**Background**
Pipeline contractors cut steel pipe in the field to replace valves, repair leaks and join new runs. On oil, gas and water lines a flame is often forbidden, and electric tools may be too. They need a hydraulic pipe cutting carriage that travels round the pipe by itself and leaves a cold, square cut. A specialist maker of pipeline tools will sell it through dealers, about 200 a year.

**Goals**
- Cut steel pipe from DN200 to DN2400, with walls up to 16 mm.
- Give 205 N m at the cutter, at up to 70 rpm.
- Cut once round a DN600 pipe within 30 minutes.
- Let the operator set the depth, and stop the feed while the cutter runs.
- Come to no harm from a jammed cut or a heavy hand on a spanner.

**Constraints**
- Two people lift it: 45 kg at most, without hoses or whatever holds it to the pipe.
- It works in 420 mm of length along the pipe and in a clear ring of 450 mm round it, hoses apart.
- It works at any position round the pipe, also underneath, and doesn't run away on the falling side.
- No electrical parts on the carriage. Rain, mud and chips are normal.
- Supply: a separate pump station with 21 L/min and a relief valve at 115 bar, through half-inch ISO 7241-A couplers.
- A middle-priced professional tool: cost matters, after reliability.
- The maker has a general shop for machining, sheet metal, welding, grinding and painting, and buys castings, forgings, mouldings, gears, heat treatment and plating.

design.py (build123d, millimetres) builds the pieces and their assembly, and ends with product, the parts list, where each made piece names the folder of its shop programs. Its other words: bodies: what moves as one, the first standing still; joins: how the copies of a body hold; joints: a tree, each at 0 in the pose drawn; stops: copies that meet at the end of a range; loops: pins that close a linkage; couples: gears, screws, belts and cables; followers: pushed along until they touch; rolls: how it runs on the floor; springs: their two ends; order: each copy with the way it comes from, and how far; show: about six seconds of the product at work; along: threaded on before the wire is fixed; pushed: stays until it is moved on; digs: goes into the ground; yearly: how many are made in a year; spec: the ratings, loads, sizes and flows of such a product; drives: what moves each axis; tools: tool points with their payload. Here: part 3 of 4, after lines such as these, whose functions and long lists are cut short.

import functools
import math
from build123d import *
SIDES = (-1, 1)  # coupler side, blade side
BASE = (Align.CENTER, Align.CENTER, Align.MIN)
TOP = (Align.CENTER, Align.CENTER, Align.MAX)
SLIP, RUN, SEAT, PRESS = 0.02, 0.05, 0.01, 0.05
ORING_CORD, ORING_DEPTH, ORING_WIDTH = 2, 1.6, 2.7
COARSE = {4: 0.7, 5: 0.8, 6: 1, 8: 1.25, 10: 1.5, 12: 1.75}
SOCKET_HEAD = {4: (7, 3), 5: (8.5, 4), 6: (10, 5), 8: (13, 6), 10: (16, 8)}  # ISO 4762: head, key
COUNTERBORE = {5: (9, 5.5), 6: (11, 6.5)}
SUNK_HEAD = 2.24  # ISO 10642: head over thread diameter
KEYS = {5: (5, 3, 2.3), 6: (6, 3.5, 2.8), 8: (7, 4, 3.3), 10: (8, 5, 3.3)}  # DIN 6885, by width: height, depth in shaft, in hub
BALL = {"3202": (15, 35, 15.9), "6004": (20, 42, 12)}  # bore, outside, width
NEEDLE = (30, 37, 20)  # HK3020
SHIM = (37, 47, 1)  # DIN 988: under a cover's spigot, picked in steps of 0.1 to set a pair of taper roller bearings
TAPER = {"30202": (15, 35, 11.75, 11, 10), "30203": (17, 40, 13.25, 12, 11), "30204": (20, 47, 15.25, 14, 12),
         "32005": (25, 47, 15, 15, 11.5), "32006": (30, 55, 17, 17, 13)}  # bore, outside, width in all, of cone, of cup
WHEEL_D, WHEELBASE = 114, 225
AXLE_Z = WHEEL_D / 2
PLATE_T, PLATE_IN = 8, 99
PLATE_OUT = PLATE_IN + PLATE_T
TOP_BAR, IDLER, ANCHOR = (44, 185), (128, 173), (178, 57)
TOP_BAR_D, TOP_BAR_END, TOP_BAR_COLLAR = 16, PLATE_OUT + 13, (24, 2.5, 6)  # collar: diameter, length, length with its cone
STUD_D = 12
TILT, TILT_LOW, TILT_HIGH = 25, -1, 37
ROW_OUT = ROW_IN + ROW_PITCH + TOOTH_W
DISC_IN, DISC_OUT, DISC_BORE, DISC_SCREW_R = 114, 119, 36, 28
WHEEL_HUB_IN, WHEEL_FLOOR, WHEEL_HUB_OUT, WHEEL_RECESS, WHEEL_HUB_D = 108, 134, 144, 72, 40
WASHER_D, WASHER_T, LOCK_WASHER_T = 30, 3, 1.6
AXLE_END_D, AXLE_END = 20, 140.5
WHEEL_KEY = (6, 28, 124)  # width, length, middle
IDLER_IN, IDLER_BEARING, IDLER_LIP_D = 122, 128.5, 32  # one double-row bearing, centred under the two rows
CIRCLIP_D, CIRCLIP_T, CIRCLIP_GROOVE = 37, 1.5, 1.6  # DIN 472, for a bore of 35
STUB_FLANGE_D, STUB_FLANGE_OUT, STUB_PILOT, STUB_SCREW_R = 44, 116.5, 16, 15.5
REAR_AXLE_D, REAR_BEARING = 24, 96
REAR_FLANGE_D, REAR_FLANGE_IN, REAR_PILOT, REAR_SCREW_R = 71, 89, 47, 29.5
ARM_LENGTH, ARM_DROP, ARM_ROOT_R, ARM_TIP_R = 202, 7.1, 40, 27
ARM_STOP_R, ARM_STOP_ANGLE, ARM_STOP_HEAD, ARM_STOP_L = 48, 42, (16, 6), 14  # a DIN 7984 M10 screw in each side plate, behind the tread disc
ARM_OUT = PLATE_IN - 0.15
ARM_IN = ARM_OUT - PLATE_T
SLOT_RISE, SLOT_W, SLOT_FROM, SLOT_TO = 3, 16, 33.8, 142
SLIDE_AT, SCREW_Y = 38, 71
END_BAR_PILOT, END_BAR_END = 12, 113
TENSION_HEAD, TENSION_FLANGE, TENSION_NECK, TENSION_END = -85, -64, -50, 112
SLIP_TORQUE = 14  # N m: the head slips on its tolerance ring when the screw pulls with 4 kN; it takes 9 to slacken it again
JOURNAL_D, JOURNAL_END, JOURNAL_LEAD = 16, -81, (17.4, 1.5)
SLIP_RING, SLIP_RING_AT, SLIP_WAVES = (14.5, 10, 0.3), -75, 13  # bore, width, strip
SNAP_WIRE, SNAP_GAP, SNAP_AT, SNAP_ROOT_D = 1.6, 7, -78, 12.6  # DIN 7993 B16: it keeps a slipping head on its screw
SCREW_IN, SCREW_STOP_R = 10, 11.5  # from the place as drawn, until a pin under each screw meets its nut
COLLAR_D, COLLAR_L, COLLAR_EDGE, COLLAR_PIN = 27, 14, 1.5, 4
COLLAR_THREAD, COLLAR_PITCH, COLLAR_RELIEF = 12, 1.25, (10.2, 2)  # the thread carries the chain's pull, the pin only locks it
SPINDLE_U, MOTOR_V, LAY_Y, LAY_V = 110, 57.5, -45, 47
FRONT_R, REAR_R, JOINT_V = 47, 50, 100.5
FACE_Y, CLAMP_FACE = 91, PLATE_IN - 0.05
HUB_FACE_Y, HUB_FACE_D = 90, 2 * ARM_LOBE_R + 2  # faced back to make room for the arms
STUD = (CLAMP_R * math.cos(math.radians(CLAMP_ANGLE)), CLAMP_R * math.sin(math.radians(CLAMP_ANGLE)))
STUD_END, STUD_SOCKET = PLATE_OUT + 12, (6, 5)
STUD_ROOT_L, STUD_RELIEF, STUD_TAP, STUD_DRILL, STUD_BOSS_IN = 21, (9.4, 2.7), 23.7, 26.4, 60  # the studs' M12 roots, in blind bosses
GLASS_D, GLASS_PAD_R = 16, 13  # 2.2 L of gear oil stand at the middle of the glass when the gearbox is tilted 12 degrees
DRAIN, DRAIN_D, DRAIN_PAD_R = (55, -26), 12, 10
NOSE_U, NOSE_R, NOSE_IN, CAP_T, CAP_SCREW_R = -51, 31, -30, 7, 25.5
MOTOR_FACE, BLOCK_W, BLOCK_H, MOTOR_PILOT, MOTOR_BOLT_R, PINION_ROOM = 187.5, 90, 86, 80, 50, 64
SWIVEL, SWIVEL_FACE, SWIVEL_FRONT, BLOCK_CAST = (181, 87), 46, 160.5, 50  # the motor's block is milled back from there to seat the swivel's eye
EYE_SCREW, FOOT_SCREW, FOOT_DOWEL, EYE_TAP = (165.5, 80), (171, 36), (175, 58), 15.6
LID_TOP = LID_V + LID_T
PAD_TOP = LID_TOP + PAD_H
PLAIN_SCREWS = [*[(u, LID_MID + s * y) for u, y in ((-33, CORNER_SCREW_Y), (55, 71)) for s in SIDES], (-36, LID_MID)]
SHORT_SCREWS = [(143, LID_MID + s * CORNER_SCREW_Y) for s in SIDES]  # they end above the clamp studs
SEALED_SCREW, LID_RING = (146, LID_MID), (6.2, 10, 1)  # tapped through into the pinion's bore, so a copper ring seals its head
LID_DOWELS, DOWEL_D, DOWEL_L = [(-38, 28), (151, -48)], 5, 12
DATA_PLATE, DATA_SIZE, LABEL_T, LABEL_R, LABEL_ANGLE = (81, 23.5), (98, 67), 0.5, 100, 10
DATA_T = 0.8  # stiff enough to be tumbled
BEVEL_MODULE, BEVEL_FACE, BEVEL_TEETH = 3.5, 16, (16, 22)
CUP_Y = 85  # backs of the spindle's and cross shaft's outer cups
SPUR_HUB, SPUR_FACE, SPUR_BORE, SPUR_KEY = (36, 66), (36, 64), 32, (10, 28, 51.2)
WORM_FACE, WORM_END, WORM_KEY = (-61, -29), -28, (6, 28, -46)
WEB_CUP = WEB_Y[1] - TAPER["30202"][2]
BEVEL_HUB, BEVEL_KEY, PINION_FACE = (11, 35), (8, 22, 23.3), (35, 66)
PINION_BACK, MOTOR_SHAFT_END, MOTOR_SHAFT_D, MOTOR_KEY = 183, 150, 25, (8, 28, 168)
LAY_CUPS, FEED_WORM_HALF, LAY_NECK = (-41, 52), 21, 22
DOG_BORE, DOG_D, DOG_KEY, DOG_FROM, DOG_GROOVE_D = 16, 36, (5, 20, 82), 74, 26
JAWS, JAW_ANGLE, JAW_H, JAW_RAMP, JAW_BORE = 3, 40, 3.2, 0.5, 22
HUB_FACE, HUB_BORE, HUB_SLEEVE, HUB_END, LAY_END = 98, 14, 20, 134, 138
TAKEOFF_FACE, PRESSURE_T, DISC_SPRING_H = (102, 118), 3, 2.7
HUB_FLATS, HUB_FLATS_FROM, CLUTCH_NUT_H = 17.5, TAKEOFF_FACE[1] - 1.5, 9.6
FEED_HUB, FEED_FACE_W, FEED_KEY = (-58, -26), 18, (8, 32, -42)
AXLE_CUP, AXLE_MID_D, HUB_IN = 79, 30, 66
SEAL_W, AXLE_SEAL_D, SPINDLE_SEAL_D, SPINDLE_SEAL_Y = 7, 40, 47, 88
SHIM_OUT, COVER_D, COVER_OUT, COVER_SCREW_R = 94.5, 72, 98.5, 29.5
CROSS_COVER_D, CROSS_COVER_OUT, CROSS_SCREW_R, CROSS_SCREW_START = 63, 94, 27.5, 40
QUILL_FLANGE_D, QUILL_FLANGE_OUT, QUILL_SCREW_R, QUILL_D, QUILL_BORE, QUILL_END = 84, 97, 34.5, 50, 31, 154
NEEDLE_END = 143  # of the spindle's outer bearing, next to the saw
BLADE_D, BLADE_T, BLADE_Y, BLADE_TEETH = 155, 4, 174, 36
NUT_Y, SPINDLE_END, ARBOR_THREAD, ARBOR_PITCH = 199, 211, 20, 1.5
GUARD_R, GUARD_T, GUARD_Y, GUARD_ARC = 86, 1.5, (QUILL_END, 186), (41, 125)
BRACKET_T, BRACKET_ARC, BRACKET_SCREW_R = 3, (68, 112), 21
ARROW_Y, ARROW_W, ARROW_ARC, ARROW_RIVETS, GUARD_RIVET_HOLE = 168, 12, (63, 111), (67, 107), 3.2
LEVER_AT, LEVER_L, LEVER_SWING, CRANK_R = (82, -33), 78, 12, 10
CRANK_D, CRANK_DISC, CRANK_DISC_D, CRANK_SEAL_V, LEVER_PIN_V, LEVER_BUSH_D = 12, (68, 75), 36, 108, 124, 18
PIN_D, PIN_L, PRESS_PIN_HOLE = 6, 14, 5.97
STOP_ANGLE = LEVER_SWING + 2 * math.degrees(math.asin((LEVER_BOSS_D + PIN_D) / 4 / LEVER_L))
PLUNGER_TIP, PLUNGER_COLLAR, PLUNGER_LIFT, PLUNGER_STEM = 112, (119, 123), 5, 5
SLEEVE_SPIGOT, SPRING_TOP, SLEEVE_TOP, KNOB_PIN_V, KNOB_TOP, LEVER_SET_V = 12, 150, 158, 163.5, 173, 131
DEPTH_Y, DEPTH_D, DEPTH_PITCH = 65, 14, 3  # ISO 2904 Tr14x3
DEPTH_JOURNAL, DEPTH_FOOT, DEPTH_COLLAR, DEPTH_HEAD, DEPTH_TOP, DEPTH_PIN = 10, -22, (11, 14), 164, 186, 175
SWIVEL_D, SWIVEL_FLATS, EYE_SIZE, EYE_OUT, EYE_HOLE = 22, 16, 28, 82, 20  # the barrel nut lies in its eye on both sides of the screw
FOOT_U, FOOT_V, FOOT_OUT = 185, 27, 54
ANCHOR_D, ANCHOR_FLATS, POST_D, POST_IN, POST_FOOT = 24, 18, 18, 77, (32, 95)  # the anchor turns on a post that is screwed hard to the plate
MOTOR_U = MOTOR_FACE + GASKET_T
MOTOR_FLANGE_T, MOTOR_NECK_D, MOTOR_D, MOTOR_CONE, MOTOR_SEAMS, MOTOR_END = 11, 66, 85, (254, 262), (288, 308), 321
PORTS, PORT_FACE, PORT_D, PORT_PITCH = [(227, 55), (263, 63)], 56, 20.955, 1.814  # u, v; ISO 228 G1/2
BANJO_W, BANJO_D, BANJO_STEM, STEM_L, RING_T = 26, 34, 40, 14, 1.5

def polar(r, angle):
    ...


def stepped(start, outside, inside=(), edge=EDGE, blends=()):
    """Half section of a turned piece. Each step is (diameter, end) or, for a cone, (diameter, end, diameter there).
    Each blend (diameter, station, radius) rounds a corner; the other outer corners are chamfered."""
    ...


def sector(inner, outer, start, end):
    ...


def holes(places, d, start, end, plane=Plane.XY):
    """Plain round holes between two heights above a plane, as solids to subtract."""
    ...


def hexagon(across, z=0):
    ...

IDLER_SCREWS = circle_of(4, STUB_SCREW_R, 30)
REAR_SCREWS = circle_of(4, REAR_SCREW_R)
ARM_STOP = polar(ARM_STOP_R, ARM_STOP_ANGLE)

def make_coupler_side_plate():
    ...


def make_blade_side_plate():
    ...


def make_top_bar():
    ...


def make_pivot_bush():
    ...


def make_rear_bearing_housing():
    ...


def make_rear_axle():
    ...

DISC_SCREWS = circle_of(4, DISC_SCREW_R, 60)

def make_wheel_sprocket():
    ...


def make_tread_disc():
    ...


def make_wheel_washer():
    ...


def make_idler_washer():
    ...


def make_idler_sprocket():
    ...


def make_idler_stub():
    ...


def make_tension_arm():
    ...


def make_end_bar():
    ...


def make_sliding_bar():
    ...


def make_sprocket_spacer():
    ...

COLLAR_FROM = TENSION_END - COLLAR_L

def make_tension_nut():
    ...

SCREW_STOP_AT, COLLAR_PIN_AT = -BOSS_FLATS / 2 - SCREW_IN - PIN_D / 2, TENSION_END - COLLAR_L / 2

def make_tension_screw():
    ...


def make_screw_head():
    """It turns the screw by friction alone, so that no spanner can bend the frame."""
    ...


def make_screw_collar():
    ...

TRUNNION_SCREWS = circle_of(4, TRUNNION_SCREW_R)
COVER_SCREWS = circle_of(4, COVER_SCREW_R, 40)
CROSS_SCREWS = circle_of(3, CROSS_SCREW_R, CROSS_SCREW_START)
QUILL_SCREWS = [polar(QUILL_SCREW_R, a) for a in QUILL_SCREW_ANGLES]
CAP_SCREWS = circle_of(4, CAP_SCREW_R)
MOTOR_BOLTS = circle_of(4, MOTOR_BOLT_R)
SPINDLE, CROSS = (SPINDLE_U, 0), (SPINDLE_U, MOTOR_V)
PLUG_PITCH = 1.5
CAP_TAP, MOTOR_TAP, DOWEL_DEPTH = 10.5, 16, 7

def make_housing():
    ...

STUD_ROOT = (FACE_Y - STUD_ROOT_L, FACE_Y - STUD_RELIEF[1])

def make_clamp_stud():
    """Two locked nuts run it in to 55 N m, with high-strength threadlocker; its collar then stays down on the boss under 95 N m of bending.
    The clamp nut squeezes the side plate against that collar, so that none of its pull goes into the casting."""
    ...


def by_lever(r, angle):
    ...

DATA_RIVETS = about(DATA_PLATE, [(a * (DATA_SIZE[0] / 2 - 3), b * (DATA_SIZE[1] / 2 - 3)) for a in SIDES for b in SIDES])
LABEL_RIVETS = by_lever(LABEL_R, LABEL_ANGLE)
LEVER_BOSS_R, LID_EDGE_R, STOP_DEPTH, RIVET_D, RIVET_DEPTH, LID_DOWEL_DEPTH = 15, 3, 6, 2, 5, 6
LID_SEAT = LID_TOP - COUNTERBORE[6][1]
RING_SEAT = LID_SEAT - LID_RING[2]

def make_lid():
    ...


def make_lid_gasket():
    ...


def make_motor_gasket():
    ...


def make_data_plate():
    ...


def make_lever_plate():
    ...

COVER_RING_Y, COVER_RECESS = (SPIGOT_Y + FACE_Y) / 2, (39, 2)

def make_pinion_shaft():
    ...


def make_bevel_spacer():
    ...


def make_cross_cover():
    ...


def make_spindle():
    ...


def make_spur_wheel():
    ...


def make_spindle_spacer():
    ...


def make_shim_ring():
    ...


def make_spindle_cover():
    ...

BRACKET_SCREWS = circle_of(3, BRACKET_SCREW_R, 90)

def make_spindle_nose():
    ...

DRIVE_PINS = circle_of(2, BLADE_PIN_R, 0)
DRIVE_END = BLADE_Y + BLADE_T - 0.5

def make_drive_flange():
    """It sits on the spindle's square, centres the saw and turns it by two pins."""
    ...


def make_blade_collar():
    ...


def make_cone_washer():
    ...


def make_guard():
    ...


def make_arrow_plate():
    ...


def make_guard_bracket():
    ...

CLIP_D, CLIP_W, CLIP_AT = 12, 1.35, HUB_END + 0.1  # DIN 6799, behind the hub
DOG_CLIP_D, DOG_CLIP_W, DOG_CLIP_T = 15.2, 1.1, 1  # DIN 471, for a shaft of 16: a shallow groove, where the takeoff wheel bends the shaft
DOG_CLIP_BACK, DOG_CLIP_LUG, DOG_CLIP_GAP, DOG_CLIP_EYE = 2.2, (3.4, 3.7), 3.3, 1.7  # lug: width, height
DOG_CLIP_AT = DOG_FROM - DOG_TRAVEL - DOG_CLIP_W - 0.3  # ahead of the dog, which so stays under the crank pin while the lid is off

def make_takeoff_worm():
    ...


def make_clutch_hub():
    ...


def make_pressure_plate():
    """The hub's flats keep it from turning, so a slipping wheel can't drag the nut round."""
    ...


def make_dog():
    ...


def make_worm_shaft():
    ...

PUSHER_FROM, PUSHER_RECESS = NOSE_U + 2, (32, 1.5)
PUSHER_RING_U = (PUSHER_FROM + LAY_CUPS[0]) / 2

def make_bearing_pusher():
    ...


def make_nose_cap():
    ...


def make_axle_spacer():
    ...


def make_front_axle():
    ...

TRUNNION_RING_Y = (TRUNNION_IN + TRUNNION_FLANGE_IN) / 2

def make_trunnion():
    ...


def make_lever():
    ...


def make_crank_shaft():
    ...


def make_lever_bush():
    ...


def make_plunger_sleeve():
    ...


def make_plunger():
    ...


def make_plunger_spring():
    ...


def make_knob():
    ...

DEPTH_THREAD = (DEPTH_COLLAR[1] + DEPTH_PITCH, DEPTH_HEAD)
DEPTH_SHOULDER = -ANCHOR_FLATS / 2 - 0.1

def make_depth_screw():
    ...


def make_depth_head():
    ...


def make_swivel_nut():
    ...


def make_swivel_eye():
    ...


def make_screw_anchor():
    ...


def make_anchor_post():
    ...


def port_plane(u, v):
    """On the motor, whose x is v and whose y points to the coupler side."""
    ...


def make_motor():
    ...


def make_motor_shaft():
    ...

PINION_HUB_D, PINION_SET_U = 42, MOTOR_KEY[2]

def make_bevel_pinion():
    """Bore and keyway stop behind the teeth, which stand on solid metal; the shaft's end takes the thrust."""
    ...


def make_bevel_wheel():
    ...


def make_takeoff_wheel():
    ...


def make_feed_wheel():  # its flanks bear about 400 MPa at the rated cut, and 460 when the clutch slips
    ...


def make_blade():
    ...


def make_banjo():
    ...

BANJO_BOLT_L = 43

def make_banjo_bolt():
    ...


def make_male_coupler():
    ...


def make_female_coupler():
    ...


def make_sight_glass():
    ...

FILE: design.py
def make_drain_plug():
    with BuildPart() as plug:
        revolve(stepped(-12, [(DRAIN_D, 0), (17, 3)]), Axis.Z)
        extrude(hexagon(6, 3), -7, mode=Mode.SUBTRACT)
    return plug.part


# ---------------------------------------------------------------- standard parts

@functools.cache
def ring(bore, outside, height):
    with BuildPart() as part:
        Cylinder(outside / 2, height, align=BASE)
        Cylinder(bore / 2, height, align=BASE, mode=Mode.SUBTRACT)
    return part.part


def shank(d, length):
    return stepped(-length, [(d - 2 * min(0.6, 0.12 * d), min(0.6, 0.12 * d) - length, d), (d, 0)], edge=0)


@functools.cache
def socket_screw(d, length):
    head, key = SOCKET_HEAD[d]
    with BuildPart() as screw:
        revolve(shank(d, length), Axis.Z)
        revolve(stepped(0, [(head, 0.9 * d), (head, d, 0.9 * head)], edge=0), Axis.Z)
        extrude(hexagon(key, d), -0.55 * d, mode=Mode.SUBTRACT)
    return screw.part


@functools.cache
def sunk_screw(d, length):
    head = SUNK_HEAD * d / 2
    with BuildPart() as screw:
        revolve(shank(d, length), Axis.Z)
        Cone(d / 2, head, head - d / 2, align=TOP)
        extrude(hexagon({4: 2.5, 5: 3, 6: 4}[d]), -0.44 * d, mode=Mode.SUBTRACT)
    return screw.part


@functools.cache
def set_screw(d, length):
    with BuildPart() as screw:
        revolve(shank(d, length), Axis.Z)
        extrude(hexagon(d / 2), -0.39 * min(length, 2 * d), mode=Mode.SUBTRACT)
    return screw.part


def make_stop_screw():
    with BuildPart() as screw:
        revolve(shank(10, ARM_STOP_L), Axis.Z)
        revolve(stepped(0, [ARM_STOP_HEAD], edge=0.3), Axis.Z)
        extrude(hexagon(7, ARM_STOP_HEAD[1]), -4.5, mode=Mode.SUBTRACT)
    return screw.part


def nut_blank(across, height):
    crest = across / math.cos(math.pi / 6)
    cut = 0.4 * (crest - across)
    with BuildPart() as blank:
        extrude(hexagon(across), height)
        revolve(stepped(0, [(across - 0.1, cut, crest + 0.1), (crest + 0.1, height - cut), (crest + 0.1, height, across - 0.1)], edge=0), Axis.Z, mode=Mode.INTERSECT)
    return blank.part


@functools.cache
def hex_nut(d, across, height, insert=0):
    with BuildPart() as nut:
        add(nut_blank(across, height))
        if insert:
            revolve(stepped(height, [(across - 1, height + insert, 0.8 * across)], edge=0), Axis.Z)
        add(holes([(0, 0)], d, 0, height + insert), mode=Mode.SUBTRACT)
    return nut.part


@functools.cache
def flange_nut(d, across, flange):
    with BuildPart() as nut:
        add(nut_blank(across, d))
        revolve(stepped(0, [(flange, 0.15 * d), (flange, 0.15 * d + 0.22 * (flange - across), across - 0.2)], edge=0), Axis.Z)
        add(holes([(0, 0)], d, 0, d), mode=Mode.SUBTRACT)
    return nut.part


def make_slotted_nut():
    with BuildPart() as nut:
        revolve(stepped(0, [(27, 1.5, 32), (32, CLUTCH_NUT_H - 1.5), (32, CLUTCH_NUT_H, 27)], [(HUB_SLEEVE, CLUTCH_NUT_H)], edge=0), Axis.Z)
        with PolarLocations(16, 4):
            Box(4, 4, 2 * CLUTCH_NUT_H, mode=Mode.SUBTRACT)
    return nut.part


def make_disc_spring():
    with BuildPart() as disc:  # as fitted: 0.45 flatter than free; its 4.5 kN let the clutch slip at 14 N m, 170 N m on the axle
        with BuildSketch(Plane.XZ):
            Polygon((18.5, 0), (20, 0), (20, 2.25), (11.7, DISC_SPRING_H), (10.2, DISC_SPRING_H), (10.2, DISC_SPRING_H - 2.25), align=None)
        revolve(axis=Axis.Z)
    return disc.part


def make_lock_washer():
    with BuildPart() as washer:
        add(ring(6.1, 11.8, LOCK_WASHER_T))
        Box(10, 0.6, 5, align=(Align.MIN, Align.CENTER, Align.CENTER), mode=Mode.SUBTRACT)
    return washer.part


def make_tolerance_ring():
    """A split band of spring strip, with its waves as fitted."""
    bore, width, strip = SLIP_RING
    step, band = 360 / (SLIP_WAVES + 1), bore / 2 + strip
    with BuildPart() as part:
        extrude(sector(bore / 2, band, step / 4, 360 - step / 4), width, dir=(0, 0, 1))
        with BuildSketch(Plane.XY.offset(1)):
            with PolarLocations(0, SLIP_WAVES, step, step * SLIP_WAVES):
                add(sector(band - strip / 2, JOURNAL_D / 2, -step / 4, step / 4))
        extrude(amount=width - 2)
    return part.part


def make_snap_ring():
    gap = math.degrees(2 * math.asin(SNAP_GAP / JOURNAL_D))
    with BuildPart() as part:
        Torus(JOURNAL_D / 2, SNAP_WIRE / 2, major_angle=360 - gap, rotation=(0, 0, gap / 2))
    return part.part


def make_e_clip():
    with BuildPart() as clip:
        add(ring(12, 23, 1.3))
        Box(15, 10.4, 5, align=(Align.MAX, Align.CENTER, Align.CENTER), mode=Mode.SUBTRACT)
    return clip.part


def make_dog_circlip():
    inner = DOG_CLIP_D / 2
    outer, lug_x = inner + DOG_CLIP_LUG[1], (DOG_CLIP_GAP + DOG_CLIP_LUG[0]) / 2
    eye_y = -math.sqrt((outer - DOG_CLIP_EYE) ** 2 - lug_x ** 2)
    with BuildPart() as clip:
        with BuildSketch():
            with Locations((0, 0.2 * DOG_CLIP_BACK)):
                Circle(inner + 0.8 * DOG_CLIP_BACK)  # off centre: the ring thins toward its lugs
            with Locations(*[(s * lug_x, -inner / 2) for s in SIDES]):
                Rectangle(DOG_CLIP_LUG[0], outer, align=(Align.CENTER, Align.MAX))
            Circle(outer, mode=Mode.INTERSECT)
            Circle(inner, mode=Mode.SUBTRACT)
            Rectangle(DOG_CLIP_GAP, 2 * outer, align=(Align.CENTER, Align.MAX), mode=Mode.SUBTRACT)
            with Locations(*[(s * lug_x, eye_y) for s in SIDES]):
                Circle(DOG_CLIP_EYE / 2, mode=Mode.SUBTRACT)
        extrude(amount=DOG_CLIP_T)
    return clip.part


def make_circlip():
    lugs = [polar(CIRCLIP_D / 2 - 3.5, s * 20) for s in SIDES]
    with BuildPart() as clip:
        with BuildSketch():
            add(sector(CIRCLIP_D / 2 - 3.4, CIRCLIP_D / 2, 18, 342))
            with Locations(*lugs):
                Circle(2.7)
                Circle(1.25, mode=Mode.SUBTRACT)
        extrude(amount=CIRCLIP_T, dir=(0, 0, 1))
    return clip.part


@functools.cache
def key(width, length):
    with BuildPart() as part:
        with BuildSketch():
            SlotOverall(length, width)
        extrude(amount=KEYS[width][0])
    return part.part


@functools.cache
def dowel(d, length):
    with BuildPart() as pin:
        revolve(stepped(0, [(d, length)], edge=0.1 * d), Axis.Z)
    return pin.part


@functools.cache
def spring_pin(d, length):
    with BuildPart() as pin:
        revolve(stepped(-length / 2, [(d, length / 2)], [(0.6 * d, length / 2)], edge=0), Axis.Z)
        Box(0.12 * d, d, length, align=(Align.CENTER, Align.MAX, Align.CENTER), mode=Mode.SUBTRACT)
    return pin.part


@functools.cache
def rivet(d, length, heads):
    with BuildPart() as part:
        Cylinder(d / 2, length, align=TOP)
        for z, way in ((0, 1), (-length, -1))[:heads]:
            with BuildSketch(Plane.XZ):
                with BuildLine():
                    dome = ThreePointArc((0.875 * d, z), (0.53 * d, z + way * 0.435 * d), (0, z + way * 0.6 * d))
                    Polyline(dome @ 1, (0, z), dome @ 0)
                make_face()
            revolve(axis=Axis.Z)
    return part.part


@functools.cache
def oring(bore):
    with BuildPart() as part:
        Torus((bore + ORING_CORD) / 2, ORING_CORD / 2)
    return part.part


@functools.cache
def lip_seal(d, outside):
    r, h = d / 2, (outside - d) / 2
    case = [(0.93, 0), (1, 0.1), (1, 0.9), (0.93, 1), (0.76, 1), (0.72, 0.95), (0.72, 0.28)]
    lip = [(0.3, 0.28), (0.25, 0.42), (0.36, 0.6), (0.36, 0.88), (0.23, 0.95), (0, 0.72), (0.205, 0.28), (0.22, 0)]
    with BuildPart() as seal:
        with BuildSketch(Plane.XZ):
            Polygon(*[(r + a * h, b * SEAL_W) for a, b in case], *[(r + a * SEAL_W, b * SEAL_W) for a, b in lip], align=None)
        revolve(axis=Axis.Z)
    return seal.part


@functools.cache
def ball_ring(name, outer):
    bore, outside, width = BALL[name]
    split = bore + 0.318 * (outside - bore)
    with BuildPart() as part:
        revolve(stepped(0, [(outside if outer else split, width)], [(split + 0.1 if outer else bore, width)], edge=0.3), Axis.Z)
    return part.part


def make_needle_cup():
    bore, outside, width = NEEDLE
    with BuildPart() as part:
        revolve(stepped(0, [(outside, width)], [(bore + 0.2, 1), (outside - 2, width - 1), (bore + 0.2, width)], edge=0.4), Axis.Z)
    return part.part


def make_needles():
    """Needles and cage, drawn as one."""
    bore, outside, width = NEEDLE
    with BuildPart() as part:
        revolve(stepped(1.1, [(outside - 2.04, width - 1.1)], [(bore - SLIP, width - 1.1)], edge=0.3), Axis.Z)
    return part.part


def raceway(name, z):
    """Diameter of a taper roller bearing's outer track, z above the cup's back."""
    bore, outside = TAPER[name][:2]
    return bore + 0.6 * (outside - bore) + 0.48 * z


@functools.cache
def cup(name):
    _, outside, _, _, width = TAPER[name]
    with BuildPart() as part:
        revolve(stepped(0, [(outside, width)], [(raceway(name, 0), width, raceway(name, width))], edge=0.6), Axis.Z)
    return part.part


@functools.cache
def cone(name):
    """Inner ring with its rollers and cage, drawn as one."""
    bore, outside, total, width, cup_width = TAPER[name]
    start, rib = total - width, bore + 0.35 * (outside - bore)
    with BuildPart() as part:
        revolve(stepped(start, [(rib - 2, start + 1.5), (raceway(name, start + 1.5) - 0.08, cup_width, raceway(name, cup_width) - 0.08), (rib, total)], [(bore, total)], edge=0.6), Axis.Z)
    return part.part


# ---------------------------------------------------------------- where things lie

FRAME = Pos(0, 0, AXLE_Z)
BOX = FRAME * Rot(0, -TILT, 0)
ARMS = FRAME * Rot(0, -ARM_DROP, 0)
SLOT = ARMS * Pos(-ARM_LENGTH, 0, 0) * Rot(0, -SLOT_RISE, 0)
FLIP = Rot(180, 0, 0)


def across(frame, place, side=1):
    """A turned piece's z points to that side."""
    return frame * Plane((place[0], 0, place[1]), x_dir=(1, 0, 0), z_dir=(0, side, 0)).location


def lengthwise(frame, y, v):
    return frame * Plane((0, y, v), x_dir=(0, 0, 1), z_dir=(1, 0, 0)).location


def up(z):
    return Pos(0, 0, z)


def on_keyseat(d, keyed):
    return Plane((d / 2 - KEYS[keyed[0]][1], 0, keyed[2]), x_dir=(0, 0, 1), z_dir=(1, 0, 0)).location


def through(z):
    return up(z) * Rot(0, 90, 0)


def at(frame, *point):
    return [round(c, 4) for c in (frame * Pos(*point)).position]


def way(frame, *direction):
    return [round(b - a, 5) for a, b in zip(frame.position, (frame * Pos(*direction)).position)]


SPINDLE_AT, CROSS_AT, AXLE_AT = across(BOX, SPINDLE), across(BOX, CROSS), across(BOX, (0, 0))
REAR_AT = across(FRAME, (WHEELBASE, 0))
LAY_AT, MOTOR_AT = lengthwise(BOX, LAY_Y, LAY_V), lengthwise(BOX, 0, MOTOR_V)
ROTOR_AT, PINION_AT = MOTOR_AT * Rot(0, 0, 180 / BEVEL_TEETH[0]), CROSS_AT * Rot(0, 0, 180)  # turned into mesh
HUB_AT = LAY_AT * Rot(0, 0, JAW_ANGLE + 0.3)  # with the jaws' driving flanks together
BACK_AT = across(BOX, SPINDLE, -1)
TRUNNIONS = [across(BOX, (0, 0), s) for s in SIDES]
REAR_SEATS = [across(FRAME, (WHEELBASE, 0), s) for s in SIDES]
WHEELS = TRUNNIONS + REAR_SEATS
STUBS = [across(FRAME, IDLER, s) for s in SIDES]
SLIDE_ENDS = [across(SLOT, (SLIDE_AT, 0), s) for s in SIDES]

IDLERS = STUBS + SLIDE_ENDS
TENSION_SCREWS = [lengthwise(SLOT, s * SCREW_Y, 0) for s in SIDES]
LEVER = BOX * Pos(*LEVER_AT) * Rot(0, 0, 180 + LEVER_SWING)
CRANK = LEVER * Rot(0, 0, 90)
PLUNGER = LEVER * Pos(LEVER_L, 0, 0) * Rot(0, 0, 90)
BANJOS = [MOTOR_AT * port_plane(*port).location for port in PORTS]  # their stems point up, square to the lid, so that the hoses clear every pipe
COUPLERS = [p * through(RING_T + BANJO_W / 2) * up(BANJO_STEM + RING_T) for p in BANJOS]
BANJO_RINGS = [p for eye, end in zip(BANJOS, COUPLERS) for p in (eye, eye * up(RING_T + BANJO_W), end * up(-RING_T))]
ARM_STOPS = [across(FRAME, ARM_STOP, s) for s in SIDES]
SHIMS = [BACK_AT * up(CUP_Y), CROSS_AT * up(CUP_Y), *[p * up(AXLE_CUP) for p in TRUNNIONS]]
DEPTH_RUN = Vector(at(BOX, SWIVEL[0], 0, SWIVEL[1])) - Vector(at(FRAME, ANCHOR[0], 0, ANCHOR[1]))
DEPTH_AT = FRAME * Pos(ANCHOR[0], DEPTH_Y, ANCHOR[1]) * Rot(0, math.degrees(math.atan2(DEPTH_RUN.X, DEPTH_RUN.Z)), 0)
DEPTH_SCREW_AT = DEPTH_AT * Rot(0, 0, 360 * (DEPTH_THREAD[0] + DEPTH_PITCH / 2 - DEPTH_RUN.length) / DEPTH_PITCH)  # turned into mesh with its nut
ANCHOR_AT = DEPTH_AT * Pos(0, -DEPTH_Y, 0) * Plane((0, 0, 0), x_dir=(0, 0, 1), z_dir=(0, 1, 0)).location
SWIVEL_AT = ANCHOR_AT * Pos(DEPTH_RUN.length, 0, 0)

if __name__ == "__main__":
    arm, bush, trunnion, stub, rear_housing = make_tension_arm(), make_pivot_bush(), make_trunnion(), make_idler_stub(), make_rear_bearing_housing()
    wheel, disc, idler, wheel_washer, idler_washer = make_wheel_sprocket(), make_tread_disc(), make_idler_sprocket(), make_wheel_washer(), make_idler_washer()
    tension_screw, collar, spacer, stop_screw, circlip = make_tension_screw(), make_screw_collar(), make_sprocket_spacer(), make_stop_screw(), make_circlip()
    tension_nut, clamp_stud, banjo, banjo_bolt, lock_washer = make_tension_nut(), make_clamp_stud(), make_banjo(), make_banjo_bolt(), make_lock_washer()
    screw_head, tolerance_ring, snap_ring = make_screw_head(), make_tolerance_ring(), make_snap_ring()
    assembly = Compound(children=[
        across(FRAME, (0, 0), -1) * up(PLATE_IN) * make_coupler_side_plate(),  # Coupler side plate-1
        across(FRAME, (0, 0), -1) * up(-PLATE_OUT) * make_blade_side_plate(),  # Blade side plate-1
        across(FRAME, TOP_BAR) * make_top_bar(),  # Top bar-1
        *[across(FRAME, TOP_BAR, s) * up(PLATE_OUT) * flange_nut(STUD_D, 18, 26) for s in SIDES],  # Top bar nut
        *[across(FRAME, (0, 0), s) * bush for s in SIDES],  # Pivot bush
        *[p * up(PLATE_IN) * FLIP * stop_screw for p in ARM_STOPS],  # Arm stop screw
        *[p * up(PLATE_OUT) * hex_nut(10, 16, 5) for p in ARM_STOPS],  # Arm stop nut
        *[p * rear_housing for p in REAR_SEATS],  # Rear bearing housing
        *[p * Pos(x, y, REAR_FLANGE_IN + COUNTERBORE[5][1]) * FLIP * socket_screw(5, 12) for p in REAR_SEATS for x, y in REAR_SCREWS],  # Rear housing screw
        *[p * up(REAR_BEARING) * ball_ring("6004", True) for p in REAR_SEATS],  # Rear bearing outer ring
        *[p * up(REAR_BEARING) * ball_ring("6004", False) for p in REAR_SEATS],  # Rear bearing inner ring
        REAR_AT * make_rear_axle(),  # Rear axle-1
        *[p * on_keyseat(AXLE_END_D, WHEEL_KEY) * key(*WHEEL_KEY[:2]) for p in WHEELS],  # Wheel key
        *[p * wheel for p in WHEELS],  # Wheel sprocket
        *[p * disc for p in WHEELS],  # Tread disc
        *[p * Pos(x, y, DISC_IN) * FLIP * sunk_screw(6, 20) for p in WHEELS for x, y in DISC_SCREWS],  # Disc screw
        *[p * wheel_washer for p in WHEELS],  # Wheel washer
        *[p * up(WHEEL_HUB_OUT) * lock_washer for p in WHEELS],  # Wheel lock washer
        *[p * up(WHEEL_HUB_OUT + LOCK_WASHER_T) * socket_screw(6, 20) for p in WHEELS],  # Wheel screw
        *[p * Rot(0, 0, 30 * (s > 0)) * stub for s, p in zip(SIDES, STUBS)],  # Idler stub
        *[p * Rot(0, 0, 30 * (s > 0)) * Pos(x, y, STUB_FLANGE_OUT - COUNTERBORE[5][1]) * socket_screw(5, 12) for s, p in zip(SIDES, STUBS) for x, y in IDLER_SCREWS],  # Stub screw
        *[p * idler for p in IDLERS],  # Idler sprocket
        *[p * up(IDLER_BEARING) * ball_ring("3202", True) for p in IDLERS],  # Idler bearing outer ring
        *[p * up(IDLER_BEARING) * ball_ring("3202", False) for p in IDLERS],  # Idler bearing inner ring
        *[p * up(IDLER_BEARING - CIRCLIP_T) * circlip for p in IDLERS],  # Idler circlip
        *[p * idler_washer for p in IDLERS],  # Idler washer
        *[p * up(ROW_OUT) * ring(6.4, 12, 1.6) for p in IDLERS],  # Idler plain washer
        *[p * up(ROW_OUT + 1.6) * lock_washer for p in IDLERS],  # Idler lock washer
        *[p * up(ROW_OUT + 1.6 + LOCK_WASHER_T) * socket_screw(6, 20) for p in IDLERS],  # Idler screw
        *[across(ARMS, (0, 0), -1) * up(z) * arm for z in (ARM_IN, -ARM_OUT)],  # Tension arm
        across(SLOT, (0, 0)) * make_end_bar(),  # End bar-1
        *[across(SLOT, (0, 0), s) * up(ARM_OUT) * flange_nut(10, 15, 21.8) for s in SIDES],  # End bar nut
        SLIDE_ENDS[1] * make_sliding_bar(),  # Sliding bar-1
        *[p * spacer for p in SLIDE_ENDS],  # Sprocket spacer
        *[p * tension_nut for p in TENSION_SCREWS],  # Tension nut
        *[p * tension_screw for p in TENSION_SCREWS],  # Tension screw
        *[p * screw_head for p in TENSION_SCREWS],  # Screw head
        *[p * up(SLIP_RING_AT) * tolerance_ring for p in TENSION_SCREWS],  # Tolerance ring
        *[p * up(SNAP_AT) * snap_ring for p in TENSION_SCREWS],  # Head snap ring
        *[p * through(SCREW_STOP_AT) * up(-SCREW_STOP_R) * dowel(PIN_D, PIN_L) for p in TENSION_SCREWS],  # Screw stop pin
        *[p * collar for p in TENSION_SCREWS],  # Screw collar
        *[p * through(COLLAR_PIN_AT) * spring_pin(COLLAR_PIN, 24) for p in TENSION_SCREWS],  # Collar pin
        BOX * make_housing(),  # Housing-1
        *[across(BOX, STUD, s) * clamp_stud for s in SIDES],  # Clamp stud
        *[across(BOX, STUD, s) * up(PLATE_OUT) * flange_nut(STUD_D, 18, 26) for s in SIDES],  # Clamp nut
        across(BOX, CROSS, -1) * up(FACE_Y + RING_T) * make_sight_glass(),  # Sight glass-1
        across(BOX, CROSS, -1) * up(FACE_Y) * ring(16.2, 22, RING_T),  # Sight glass ring-1
        across(BOX, DRAIN, -1) * up(FACE_Y + RING_T) * make_drain_plug(),  # Drain plug-1
        across(BOX, DRAIN, -1) * up(FACE_Y) * ring(12.2, 17, RING_T),  # Drain plug ring-1
        *[BOX * Pos(u, y, JOINT_V - DOWEL_DEPTH) * dowel(DOWEL_D, DOWEL_L) for u, y in LID_DOWELS],  # Lid dowel
        BOX * up(JOINT_V) * make_lid_gasket(),  # Lid gasket-1
        BOX * make_lid(),  # Lid-1
        *[BOX * Pos(u, y, LID_SEAT) * socket_screw(6, 16) for u, y in [*PLAIN_SCREWS, SEALED_SCREW]],  # Lid screw
        *[BOX * Pos(u, y, LID_SEAT) * socket_screw(6, 14) for u, y in SHORT_SCREWS],  # Short lid screw
        BOX * Pos(*SEALED_SCREW, RING_SEAT) * ring(*LID_RING),  # Lid screw ring-1
        BOX * up(LID_TOP) * make_data_plate(),  # Data plate-1
        BOX * up(LID_TOP) * make_lever_plate(),  # Lever plate-1
        *[BOX * Pos(u, y, LID_TOP + t) * rivet(RIVET_D, 4, 1) for places, t in ((DATA_RIVETS, DATA_T), (LABEL_RIVETS, LABEL_T)) for u, y in places],  # Drive rivet
        *[BOX * Pos(u, y, PAD_TOP - STOP_DEPTH) * dowel(PIN_D, PIN_L) for u, y in by_lever(LEVER_L, STOP_ANGLE)],  # Stop pin
        LEVER * make_lever_bush(),  # Lever bush-1
        CRANK * make_crank_shaft(),  # Crank shaft-1
        CRANK * Pos(CRANK_R, 0, CRANK_DISC[1] - PIN_L) * dowel(PIN_D, PIN_L),  # Crank pin-1
        CRANK * up(CRANK_SEAL_V) * oring(9),  # Crank O-ring-1
        LEVER * make_lever(),  # Lever-1
        CRANK * through(LEVER_PIN_V) * spring_pin(4, 24),  # Lever pin-1
        PLUNGER * make_plunger_sleeve(),  # Plunger sleeve-1
        PLUNGER * Pos(-SLEEVE_SPIGOT / 2 - 4, 0, LEVER_SET_V) * Rot(0, -90, 0) * set_screw(4, 4),  # Sleeve set screw-1
        PLUNGER * make_plunger(),  # Plunger-1
        PLUNGER * up(PLUNGER_COLLAR[1]) * make_plunger_spring(),  # Plunger spring-1
        PLUNGER * make_knob(),  # Knob-1
        PLUNGER * through(KNOB_PIN_V) * spring_pin(2, 16),  # Knob pin-1
        MOTOR_AT * up(MOTOR_FACE) * make_motor_gasket(),  # Motor gasket-1
        MOTOR_AT * make_motor(),  # Motor-1
        *[MOTOR_AT * Pos(x, y, MOTOR_U + MOTOR_FLANGE_T) * socket_screw(10, 25) for x, y in MOTOR_BOLTS],  # Motor screw
        ROTOR_AT * make_motor_shaft(),  # Motor shaft-1
        ROTOR_AT * on_keyseat(MOTOR_SHAFT_D, MOTOR_KEY) * key(*MOTOR_KEY[:2]),  # Motor key-1
        ROTOR_AT * up(SPINDLE_U) * make_bevel_pinion(),  # Bevel pinion-1
        ROTOR_AT * through(PINION_SET_U) * up(MOTOR_SHAFT_D / 2 + 3 + 5) * set_screw(5, 5),  # Pinion set screw-1
        *[p * ring(21.2, 26, RING_T) for p in BANJO_RINGS],  # Banjo ring
        *[p * up(RING_T + BANJO_W / 2) * banjo for p in BANJOS],  # Banjo
        *[p * up(2 * RING_T + BANJO_W) * banjo_bolt for p in BANJOS],  # Banjo bolt
        COUPLERS[0] * make_female_coupler(),  # Female coupler-1
        COUPLERS[1] * make_male_coupler(),  # Male coupler-1
        PINION_AT * make_pinion_shaft(),  # Pinion shaft-1
        PINION_AT * on_keyseat(25, BEVEL_KEY) * key(*BEVEL_KEY[:2]),  # Bevel key-1
        PINION_AT * make_bevel_wheel(),  # Bevel wheel-1
        CROSS_AT * make_bevel_spacer(),  # Bevel spacer-1
        CROSS_AT * up(WEB_CUP) * cup("30202"),  # Web cup-1
        CROSS_AT * up(WEB_CUP) * cone("30202"),  # Web cone-1
        CROSS_AT * up(CUP_Y) * FLIP * cup("32005"),  # Cross cup-1
        CROSS_AT * up(CUP_Y) * FLIP * cone("32005"),  # Cross cone-1
        *[p * ring(SHIM[0], SHIM[1] - 0.1, SHIM[2]) for p in SHIMS],  # Bearing shim
        CROSS_AT * make_cross_cover(),  # Cross cover-1
        *[CROSS_AT * Pos(x, y, CROSS_COVER_OUT) * socket_screw(4, 12) for x, y in CROSS_SCREWS],  # Cross cover screw
        *[p * up(COVER_RING_Y) * oring(44) for p in (BACK_AT, CROSS_AT)],  # Cover O-ring
        SPINDLE_AT * make_spindle(),  # Spindle-1
        SPINDLE_AT * on_keyseat(20, WORM_KEY) * key(*WORM_KEY[:2]),  # Worm key-1
        SPINDLE_AT * on_keyseat(SPUR_BORE, SPUR_KEY) * key(*SPUR_KEY[:2]),  # Spur key-1
        SPINDLE_AT * make_spur_wheel(),  # Spur wheel-1
        SPINDLE_AT * make_spindle_spacer(),  # Spindle spacer-1
        SPINDLE_AT * make_takeoff_worm(),  # Takeoff worm-1
        SPINDLE_AT * up(CUP_Y) * FLIP * cup("32006"),  # Spindle front cup-1
        SPINDLE_AT * up(CUP_Y) * FLIP * cone("32006"),  # Spindle front cone-1
        BACK_AT * up(CUP_Y) * FLIP * cup("30204"),  # Spindle back cup-1
        BACK_AT * up(CUP_Y) * FLIP * cone("30204"),  # Spindle back cone-1
        BACK_AT * make_shim_ring(),  # Shim ring-1
        BACK_AT * make_spindle_cover(),  # Spindle cover-1
        *[BACK_AT * Pos(x, y, COVER_OUT) * sunk_screw(5, 16) for x, y in COVER_SCREWS],  # Spindle cover screw
        SPINDLE_AT * make_spindle_nose(),  # Spindle nose-1
        SPINDLE_AT * up(COVER_RING_Y) * oring(52),  # Nose O-ring-1
        SPINDLE_AT * up(SPINDLE_SEAL_Y + SEAL_W) * FLIP * lip_seal(30, SPINDLE_SEAL_D),  # Spindle seal-1
        SPINDLE_AT * up(NEEDLE_END - NEEDLE[2]) * make_needle_cup(),  # Nose bearing cup-1
        SPINDLE_AT * up(NEEDLE_END - NEEDLE[2]) * make_needles(),  # Nose bearing needles-1
        *[SPINDLE_AT * Pos(x, y, QUILL_FLANGE_OUT) * sunk_screw(6, 16) for x, y in QUILL_SCREWS],  # Spindle nose screw
        SPINDLE_AT * up(QUILL_END) * make_guard_bracket(),  # Guard bracket-1
        *[SPINDLE_AT * Pos(x, y, QUILL_END + BRACKET_T) * sunk_screw(4, 10) for x, y in BRACKET_SCREWS],  # Bracket screw
        SPINDLE_AT * make_guard(),  # Guard-1
        SPINDLE_AT * make_arrow_plate(),  # Arrow plate-1
        *[SPINDLE_AT * Rot(0, 0, -a) * through(ARROW_Y) * up(GUARD_R + LABEL_T) * rivet(3, GUARD_T + LABEL_T + 0.05, 2) for a in ARROW_RIVETS],  # Guard rivet
        SPINDLE_AT * make_drive_flange(),  # Drive flange-1
        *[SPINDLE_AT * Pos(x, y, DRIVE_END - PIN_L) * dowel(PIN_D, PIN_L) for x, y in DRIVE_PINS],  # Drive pin
        SPINDLE_AT * up(BLADE_Y) * make_blade(),  # Blade-1
        SPINDLE_AT * up(BLADE_Y + BLADE_T) * make_blade_collar(),  # Blade collar-1
        SPINDLE_AT * make_cone_washer(),  # Cone washer-1
        SPINDLE_AT * up(NUT_Y) * hex_nut(ARBOR_THREAD, 30, 10),  # Arbor nut-1
        LAY_AT * make_worm_shaft(),  # Worm shaft-1
        *[LAY_AT * Rot(0, 0, a) * on_keyseat(DOG_BORE, DOG_KEY) * key(*DOG_KEY[:2]) for a in (0, 180)],  # Dog key
        LAY_AT * make_dog(),  # Dog-1
        HUB_AT * make_clutch_hub(),  # Clutch hub-1
        LAY_AT * make_takeoff_wheel(),  # Takeoff wheel-1
        HUB_AT * up(TAKEOFF_FACE[1]) * make_pressure_plate(),  # Pressure plate-1
        LAY_AT * up(TAKEOFF_FACE[1] + PRESSURE_T) * make_disc_spring(),  # Disc spring-1
        LAY_AT * up(TAKEOFF_FACE[1] + PRESSURE_T + DISC_SPRING_H) * make_slotted_nut(),  # Clutch nut-1
        LAY_AT * up(CLIP_AT) * make_e_clip(),  # Clutch clip-1
        LAY_AT * up(DOG_CLIP_AT) * make_dog_circlip(),  # Dog circlip-1
        *[LAY_AT * p * cup("30203") for p in (up(LAY_CUPS[0]), up(LAY_CUPS[1]) * FLIP)],  # Worm shaft cup
        *[LAY_AT * p * cone("30203") for p in (up(LAY_CUPS[0]), up(LAY_CUPS[1]) * FLIP)],  # Worm shaft cone
        LAY_AT * make_bearing_pusher(),  # Bearing pusher-1
        LAY_AT * up(PUSHER_RING_U) * oring(37),  # Pusher O-ring-1
        LAY_AT * make_nose_cap(),  # Nose cap-1
        *[LAY_AT * Pos(x, y, NOSE_U - CAP_T) * FLIP * sunk_screw(4, 16) for x, y in CAP_SCREWS],  # Nose cap screw
        LAY_AT * up(PUSHER_FROM - 16) * FLIP * set_screw(8, 16),  # Adjusting screw-1
        LAY_AT * up(NOSE_U - CAP_T) * FLIP * hex_nut(8, 13, 4),  # Adjusting nut-1
        AXLE_AT * make_front_axle(),  # Front axle-1
        AXLE_AT * on_keyseat(25, FEED_KEY) * key(*FEED_KEY[:2]),  # Feed key-1
        AXLE_AT * make_feed_wheel(),  # Feed wheel-1
        AXLE_AT * make_axle_spacer(),  # Axle spacer-1
        *[p * up(AXLE_CUP) * FLIP * cup("32005") for p in TRUNNIONS],  # Axle bearing outer ring
        *[p * up(AXLE_CUP) * FLIP * cone("32005") for p in TRUNNIONS],  # Axle bearing inner ring
        *[p * trunnion for p in TRUNNIONS],  # Trunnion
        *[p * up(TRUNNION_RING_Y) * oring(44) for p in TRUNNIONS],  # Trunnion O-ring
        *[p * up(PLATE_OUT) * FLIP * lip_seal(25, AXLE_SEAL_D) for p in TRUNNIONS],  # Axle seal
        *[p * Pos(x, y, HUB_FACE_Y) * sunk_screw(5, 16) for p in TRUNNIONS for x, y in TRUNNION_SCREWS],  # Trunnion screw
        BOX * make_swivel_eye(),  # Swivel eye-1
        across(BOX, FOOT_DOWEL) * up(SWIVEL_FACE - DOWEL_DEPTH) * dowel(PIN_D, PIN_L),  # Eye dowel-1
        across(BOX, EYE_SCREW) * up(EYE_OUT) * socket_screw(6, 50),  # Eye screw-1
        across(BOX, FOOT_SCREW) * up(FOOT_OUT) * sunk_screw(6, 20),  # Eye foot screw-1
        SWIVEL_AT * make_swivel_nut(),  # Swivel nut-1
        ANCHOR_AT * make_screw_anchor(),  # Screw anchor-1
        across(FRAME, ANCHOR) * make_anchor_post(),  # Anchor post-1
        across(FRAME, ANCHOR) * up(PLATE_OUT) * socket_screw(8, 20),  # Anchor screw-1
        DEPTH_SCREW_AT * make_depth_screw(),  # Depth screw-1
        DEPTH_SCREW_AT * make_depth_head(),  # Depth head-1
        DEPTH_SCREW_AT * through(DEPTH_PIN) * spring_pin(3, 16),  # Depth head pin-1
        DEPTH_AT * up(ANCHOR_FLATS / 2) * ring(10.5, 20, 2),  # Upper thrust washer-1
        DEPTH_AT * up(DEPTH_SHOULDER - 1.6) * ring(8.4, 16, 1.6),  # Lower thrust washer-1
        DEPTH_AT * up(DEPTH_SHOULDER - 1.6) * FLIP * hex_nut(8, 13, 6.8, 2.4),  # Depth lock nut-1
    ])

# ---------------------------------------------------------------- the product

ORANGE, GOLD, BLACK, BRIGHT = "#e8661c paint", "#c2ad72 zinc steel", "blackened steel", "bright steel"
S235, S355, C45, ALLOY, CASED, BRONZE, ALUMINIUM = "mild steel S235", "structural steel S355", "steel C45", "alloy steel 42CrMo4", "case-hardening steel 16MnCr5", "phosphor bronze", "aluminium 6061-T6"
Y, U, V = (0, 1, 0), way(BOX, 1, 0, 0), way(BOX, 0, 0, 1)
ALONG_SLOT, ALONG_DEPTH = way(SLOT, 1, 0, 0), way(DEPTH_AT, 0, 0, 1)


def thread(d, start, end, pitch=None, male=False):
    start, end = [p if isinstance(p, tuple) else (0, 0, p) for p in (start, end)]
    return {"male": male, "d": d, "pitch": pitch or COARSE[d], "from": start, "to": end}


MADE = [
    (ALLOY, GOLD, ["Coupler side plate", "Blade side plate"]),  # plate bought at 30 HRC, yield 750 MPa: the idlers bend the struts with 250, and 490 in the sharpest corner
    (S355, GOLD, ["Tension arm"]),
    (S235, "zinc steel", ["Guard", "Guard bracket"]),
    (C45, GOLD, ["Top bar", "End bar", "Sprocket spacer", "Tension screw", "Screw head", "Screw collar", "Idler stub", "Rear bearing housing", "Plunger sleeve", "Knob", "Depth head", "Screw anchor", "Cone washer",
                 "Swivel eye"]),
    (C45, "zinc steel", ["Blade collar"]),
    (C45, BLACK, ["Wheel sprocket", "Tread disc", "Wheel washer", "Idler sprocket", "Idler washer", "Trunnion", "Spindle cover", "Spindle nose", "Cross cover", "Nose cap",
                  "Depth screw", "Crank shaft", "Plunger"]),
    (C45, BRIGHT, ["Bevel spacer", "Spindle spacer", "Axle spacer", "Pressure plate", "Bearing pusher"]),
    (ALLOY, BLACK, ["Front axle", "Clamp stud", "Anchor post", "Drive flange"]),
    (ALLOY, GOLD, ["Sliding bar", "Rear axle"]),
    (CASED, BRIGHT, ["Spindle", "Pinion shaft", "Spur wheel", "Takeoff worm", "Worm shaft", "Dog", "Clutch hub"]),
    (BRONZE, "bronze", ["Pivot bush", "Lever bush", "Swivel nut", "Tension nut"]),
    ("aluminium A356", ORANGE, ["Housing"]),  # the foundry's T6 treatment is not listed as a step
    (ALUMINIUM, ORANGE, ["Lid"]),
    (ALUMINIUM, "aluminium", ["Lever", "Shim ring", "Data plate", "Lever plate"]),
    ("brass C260", "brass", ["Arrow plate"]),
    ("card", "grey card", ["Lid gasket", "Motor gasket"]),
    ("spring steel", BRIGHT, ["Plunger spring"])]
MADE_THREADS = {
    "Top bar": [thread(STUD_D, s * TOP_BAR_END, s * (PLATE_IN + 3), male=True) for s in SIDES],
    "End bar": [thread(10, s * END_BAR_END, s * ARM_OUT, male=True) for s in SIDES],
    "Clutch hub": [thread(HUB_SLEEVE, HUB_END, TAKEOFF_FACE[1] + PRESSURE_T + 2, 1, male=True)],
    "Clamp stud": [thread(STUD_D, STUD_END, PLATE_IN + 3, male=True), thread(STUD_D, *STUD_ROOT, male=True)],
    "Housing": [thread(STUD_D, *[(STUD[0], s * y, STUD[1]) for y in (FACE_Y, FACE_Y - STUD_TAP)]) for s in SIDES],
    "Tension screw": [thread(COLLAR_THREAD, TENSION_END, COLLAR_FROM + COLLAR_RELIEF[1], COLLAR_PITCH, male=True)],
    "Screw collar": [thread(COLLAR_THREAD, TENSION_END, COLLAR_FROM, COLLAR_PITCH)]}
STANDARD = [
    ("ISO4762 M4x12", BLACK, ["Cross cover screw"]), ("ISO4762 M5x12", BLACK, ["Rear housing screw", "Stub screw"]), ("ISO4762 M8x20", BLACK, ["Anchor screw"]),
    ("ISO4762 M6x14", BLACK, ["Short lid screw"]), ("ISO4762 M6x16", BLACK, ["Lid screw"]),
    ("ISO4762 M6x20", BLACK, ["Wheel screw", "Idler screw"]), ("ISO4762 M6x50", BLACK, ["Eye screw"]), ("ISO4762 M10x25", BLACK, ["Motor screw"]),
    ("ISO10642 M4x16", BLACK, ["Nose cap screw"]), ("ISO10642 M5x16", BLACK, ["Spindle cover screw", "Trunnion screw"]), ("ISO10642 M6x16", BLACK, ["Spindle nose screw"]),
    ("ISO10642 M4x10", BLACK, ["Bracket screw"]), ("ISO10642 M6x20", BLACK, ["Disc screw", "Eye foot screw"]),
    ("ISO4026 M4x4", BLACK, ["Sleeve set screw"]), ("ISO4026 M5x5", BLACK, ["Pinion set screw"]), ("ISO4026 M8x16", BLACK, ["Adjusting screw"]),
    ("ISO4035 M8", "zinc steel", ["Adjusting nut"]), ("ISO4035 M10", BLACK, ["Arm stop nut"]), ("ISO4035 M20x1.5", "zinc steel", ["Arbor nut"]), ("ISO7040 M8", "zinc steel", ["Depth lock nut"]),
    ("ISO7089 M6", BLACK, ["Idler plain washer"]), ("ISO7089 M8", "zinc steel", ["Lower thrust washer"]), ("ISO7089 M10", "zinc steel", ["Upper thrust washer"]),
    ("ISO2338 5x12", BRIGHT, ["Lid dowel"]), ("ISO2338 6x14", ORANGE, ["Stop pin"]), ("ISO2338 6x14", BRIGHT, ["Eye dowel"]), ("DIN6799 12", BLACK, ["Clutch clip"]), ("RIVET 3x2", "aluminium", ["Guard rivet"]),
    *[(f"ORING {bore}x2", "black rubber", names) for bore, names in ((9, ["Crank O-ring"]), (37, ["Pusher O-ring"]), (44, ["Cover O-ring", "Trunnion O-ring"]), (52, ["Nose O-ring"]))]]


def unit(name, material, finish, grams, *threads):
    return {"bought": name, "material": material, "finish": finish, "grams": grams, **({"threads": threads} if threads else {})}


def taper_bearing(name, size, cup_grams, cone_grams, parts=("cup", "cone")):
    sold_as = "taper roller bearing {}, {} x {} x {}".format(size, *TAPER[size])
    return {f"{name} {part}": unit(sold_as, "bearing steel 100Cr6", "ground steel", grams) for part, grams in zip(parts, (cup_grams, cone_grams))}


def sealed_bearing(name, kind, size, outer_grams, inner_grams):
    sold_as = "sealed {} ball bearing {}-2RS, {} x {} x {}".format(kind, size, *BALL[size])
    return {f"{name} bearing {part} ring": unit(sold_as, "bearing steel 100Cr6", BRIGHT, grams) for part, grams in (("outer", outer_grams), ("inner", inner_grams))}


def parallel_key(keyed):
    width, length, height = *keyed[:2], KEYS[keyed[0]][0]
    steel = ALLOY if keyed in (BEVEL_KEY, SPUR_KEY) else C45  # the two that bear most in a stall
    return unit(f"parallel key DIN6885 A {width} x {height} x {length}, {steel}", steel, BRIGHT, round(0.0075 * width * height * length, 1))


def slotted_pin(d, length):
    return unit(f"slotted spring pin ISO 8752 {d} x {length}, heavy duty", "spring steel", BLACK, round(0.0038 * d * d * length, 2))


MOTOR = "orbital hydraulic motor, 100 cm3, 140 bar, square flange, 25 mm shaft, ports G1/2"
BEVELS = "straight bevel gear pair, module 3.5, 16 and 22 teeth, case-hardened"
NEEDLE_BEARING = "sealed drawn cup needle bearing HK3020-2RS, 30 x 37 x 20"
HARD_PIN = unit("hardened dowel pin ISO 8734 6 x 14", "bearing steel 100Cr6", BRIGHT, 3.1)
LOCK_WASHER = unit("spring lock washer M6, DIN 127 B, 6.1 x 11.8 x 1.6", "spring steel", BLACK, 1)
FLANGE_NUT = unit("serrated flange nut M12, class 8, zinc plated, DIN 6923", "steel", "zinc steel", 22.3, thread(STUD_D, 0, STUD_D))
COUPLER_THREAD = thread(PORT_D, 0, 14, PORT_PITCH)
UNITS = {
    "Motor": unit(MOTOR, "cast iron", ORANGE, 4600, *[thread(PORT_D, *[tuple(port_plane(*port).from_local_coords((0, 0, z))) for z in (0, -17)], PORT_PITCH) for port in PORTS]),
    "Motor shaft": unit(MOTOR, CASED, BRIGHT, 255),
    "Bevel pinion": unit(BEVELS, CASED, BLACK, 410, thread(5, (PINION_HUB_D / 2, 0, PINION_SET_U - SPINDLE_U), (MOTOR_SHAFT_D / 2 + 3.3, 0, PINION_SET_U - SPINDLE_U))),
    "Bevel wheel": unit(BEVELS, CASED, BLACK, 435),
    # The worm wheels come from a gear maker, who sinks a hob of each worm's own size into them
    "Takeoff wheel": unit("throated worm wheel, module 2.5, 22 teeth, for a two-start right-hand worm of 38.5, bore 20", BRONZE, "bronze", 300),
    "Feed wheel": unit("throated worm wheel, module 2.5, 26 teeth, for a one-start left-hand worm of 28.75, bore 25 with keyway", BRONZE, "bronze", 585),
    "Blade": unit("carbide-tipped milling saw 155 x 4 x 30, sides relieved to 3.4, pin holes 2/7/42, 36 teeth", "tool steel O1", "ground steel", 440),
    "Banjo": unit("banjo G1/2 with male stem G1/2", "steel", GOLD, 150, thread(PORT_D, (BANJO_STEM, 0, 0), (BANJO_STEM + STEM_L, 0, 0), PORT_PITCH, male=True)),

    "Banjo bolt": unit("banjo bolt G1/2 x 43", "steel", GOLD, 125, thread(PORT_D, 16 - BANJO_BOLT_L, -BANJO_BOLT_L, PORT_PITCH, male=True)),
    "Banjo ring": unit("sealing ring DIN 7603 A 21 x 26 x 1.5, copper", "copper", "copper", 2.4),
    "Female coupler": unit("hydraulic quick coupler ISO 7241-A 1/2, socket, G1/2", "steel", "zinc steel", 270, COUPLER_THREAD),
    "Male coupler": unit("hydraulic quick coupler ISO 7241-A 1/2, plug, G1/2", "steel", "zinc steel", 150, COUPLER_THREAD),
    "Sight glass": unit("oil sight glass M16x1.5", "PC", "black plastic", 4, thread(GLASS_D, 0, -9, PLUG_PITCH, male=True)),
    "Sight glass ring": unit("sealing ring DIN 7603 A 16 x 22 x 1.5, aluminium", "aluminium", "aluminium", 0.7),
    "Drain plug": unit("screw plug DIN908 M12x1.5, steel, hexagon socket 6", "steel", "zinc steel", 13.4, thread(DRAIN_D, 0, -12, PLUG_PITCH, male=True)),
    "Drain plug ring": unit("sealing ring DIN 7603 A 12 x 17 x 1.5, copper", "copper", "copper", 1.5),
    "Lid screw ring": unit("sealing ring DIN 7603 A 6 x 10 x 1, copper", "copper", "copper", 0.43),
    "Crank pin": HARD_PIN, "Drive pin": HARD_PIN, "Screw stop pin": HARD_PIN,
    "Tolerance ring": {**unit(f"tolerance ring BN 16 x 10, as a torque limiter, slips at {SLIP_TORQUE} N m", "stainless spring steel 301", BRIGHT, 1.2), "flexible": True},
    "Head snap ring": {**unit("round wire snap ring DIN 7993 B16, in a bore 16, wire 1.6", "spring steel", BLACK, 0.68), "flexible": True},
    "Arm stop screw": unit(f"low head socket screw DIN 7984 M10x{ARM_STOP_L}, 8.8", "steel", BLACK, 16, thread(10, 0, -ARM_STOP_L, male=True)),
    "Idler circlip": {**unit("internal circlip DIN 472 35 x 1.5", "spring steel", BLACK, 4), "flexible": True},
    "Dog circlip": {**unit("shaft circlip DIN 471 16 x 1, groove 15.2 x 1.1", "spring steel", BLACK, 0.76), "flexible": True},
    "Bearing shim": unit("shim ring 37 x 47 x 1, steel, DIN 988", "steel", BRIGHT, 5.1),
    "Nose bearing cup": unit(NEEDLE_BEARING, "case-hardened sheet steel", BRIGHT, 21), "Nose bearing needles": unit(NEEDLE_BEARING, "bearing steel 100Cr6", BRIGHT, 18),
    "Drive rivet": unit("round head grooved pin ISO 8746 2 x 4", "aluminium", "aluminium", 0.1),
    "Top bar nut": FLANGE_NUT, "Clamp nut": FLANGE_NUT,
    "End bar nut": unit("serrated flange nut M10, class 8, zinc plated, DIN 6923", "steel", "zinc steel", 13, thread(10, 0, 10)),
    "Clutch nut": unit("self-locking slotted nut GUK M20x1, nylon insert, 32 x 9.6", "steel", "zinc steel", 28, thread(HUB_SLEEVE, 0, CLUTCH_NUT_H, 1)),
    "Disc spring": unit("disc spring with contact flats 40 x 20.4 x 2.25, 3.15 high when free", "spring steel", BLACK, 16.4),
    "Wheel lock washer": LOCK_WASHER, "Idler lock washer": LOCK_WASHER,
    "Axle seal": unit("rotary shaft seal 25 x 40 x 7, type A, nbr", "rubber NBR", "black rubber", 11.8),
    "Spindle seal": unit("rotary shaft seal 30 x 47 x 7, type A, nbr", "rubber NBR", "black rubber", 15),
    **{f"{name} key": parallel_key(keyed) for name, keyed in (("Wheel", WHEEL_KEY), ("Motor", MOTOR_KEY), ("Bevel", BEVEL_KEY), ("Worm", WORM_KEY), ("Spur", SPUR_KEY), ("Dog", DOG_KEY), ("Feed", FEED_KEY))},
    "Collar pin": slotted_pin(COLLAR_PIN, 24), "Lever pin": slotted_pin(4, 24), "Knob pin": slotted_pin(2, 16), "Depth head pin": slotted_pin(3, 16),
    **sealed_bearing("Idler", "double row angular contact", "3202", 48, 21), **sealed_bearing("Rear", "deep groove", "6004", 49, 20),
    **taper_bearing("Axle bearing", "32005", 36, 74, ("outer ring", "inner ring")),
    **taper_bearing("Web", "30202", 16, 34), **taper_bearing("Cross", "32005", 36, 74), **taper_bearing("Worm shaft", "30203", 25, 50),
    **taper_bearing("Spindle front", "32006", 56, 114), **taper_bearing("Spindle back", "30204", 40, 80)}


def first(*names):
    return [f"{name}-1" for name in names]


def some(name, start, count):
    return [f"{name}-{k}" for k in range(start, start + count)]


def every(name, count):
    return some(name, 1, count)


def share(name, k, count):
    """The copies that belong to the k-th wheel, idler or side."""
    return some(name, (k - 1) * count + 1, count)


def wheel_set(k):
    return [*[f"{name}-{k}" for name in ("Wheel key", "Wheel sprocket", "Tread disc", "Wheel washer", "Wheel lock washer", "Wheel screw")], *share("Disc screw", k, 4)]


def idler_fixings(k):
    return [f"Idler {name}-{k}" for name in ("washer", "plain washer", "lock washer", "screw", "bearing inner ring")]


def hinge(name, on, frame, point=(0, 0, 0), axis=None, **more):
    return {"name": name, "type": "hinge", "on": on, "moves": name, "at": at(frame, *point), "axis": axis or way(frame, 0, 0, 1), **more}


def by(direction, distance):
    return [round(c * distance, 4) for c in direction]


def put(copies, direction=None, travel=0, **more):
    """A negative travel comes from the other way."""
    step = {"put": [copies] if isinstance(copies, str) else copies, **more}
    return {**step, "from": by(direction, math.copysign(1, travel)), "travel": abs(travel)} if direction else step


def built(name, steps, *way_in, **more):
    return [{"group": name, "steps": steps}, put(f"@{name}", *way_in, **more)]


def with_ring(name, ring_name, direction, travel):
    """A spigot that takes its O-ring before it goes in."""
    return built(name, [put(name), put(ring_name, in_place="opened")], direction, travel)


def bearing_rings(name, k):
    return [f"{name} bearing outer ring-{k}", f"{name} bearing inner ring-{k}"]


def trunnion_steps(k, s):
    return [put(bearing_rings("Axle", k), Y, s * 80), put(f"Bearing shim-{k + 2}", Y, s * 70),
            *built(f"trunnion {k}", [put(f"Trunnion-{k}"), put(f"Axle seal-{k}", Y, s * 15), put(f"Trunnion O-ring-{k}", in_place="opened")], Y, s * 70),
            put(share("Trunnion screw", k, 4), Y, s * 30)]
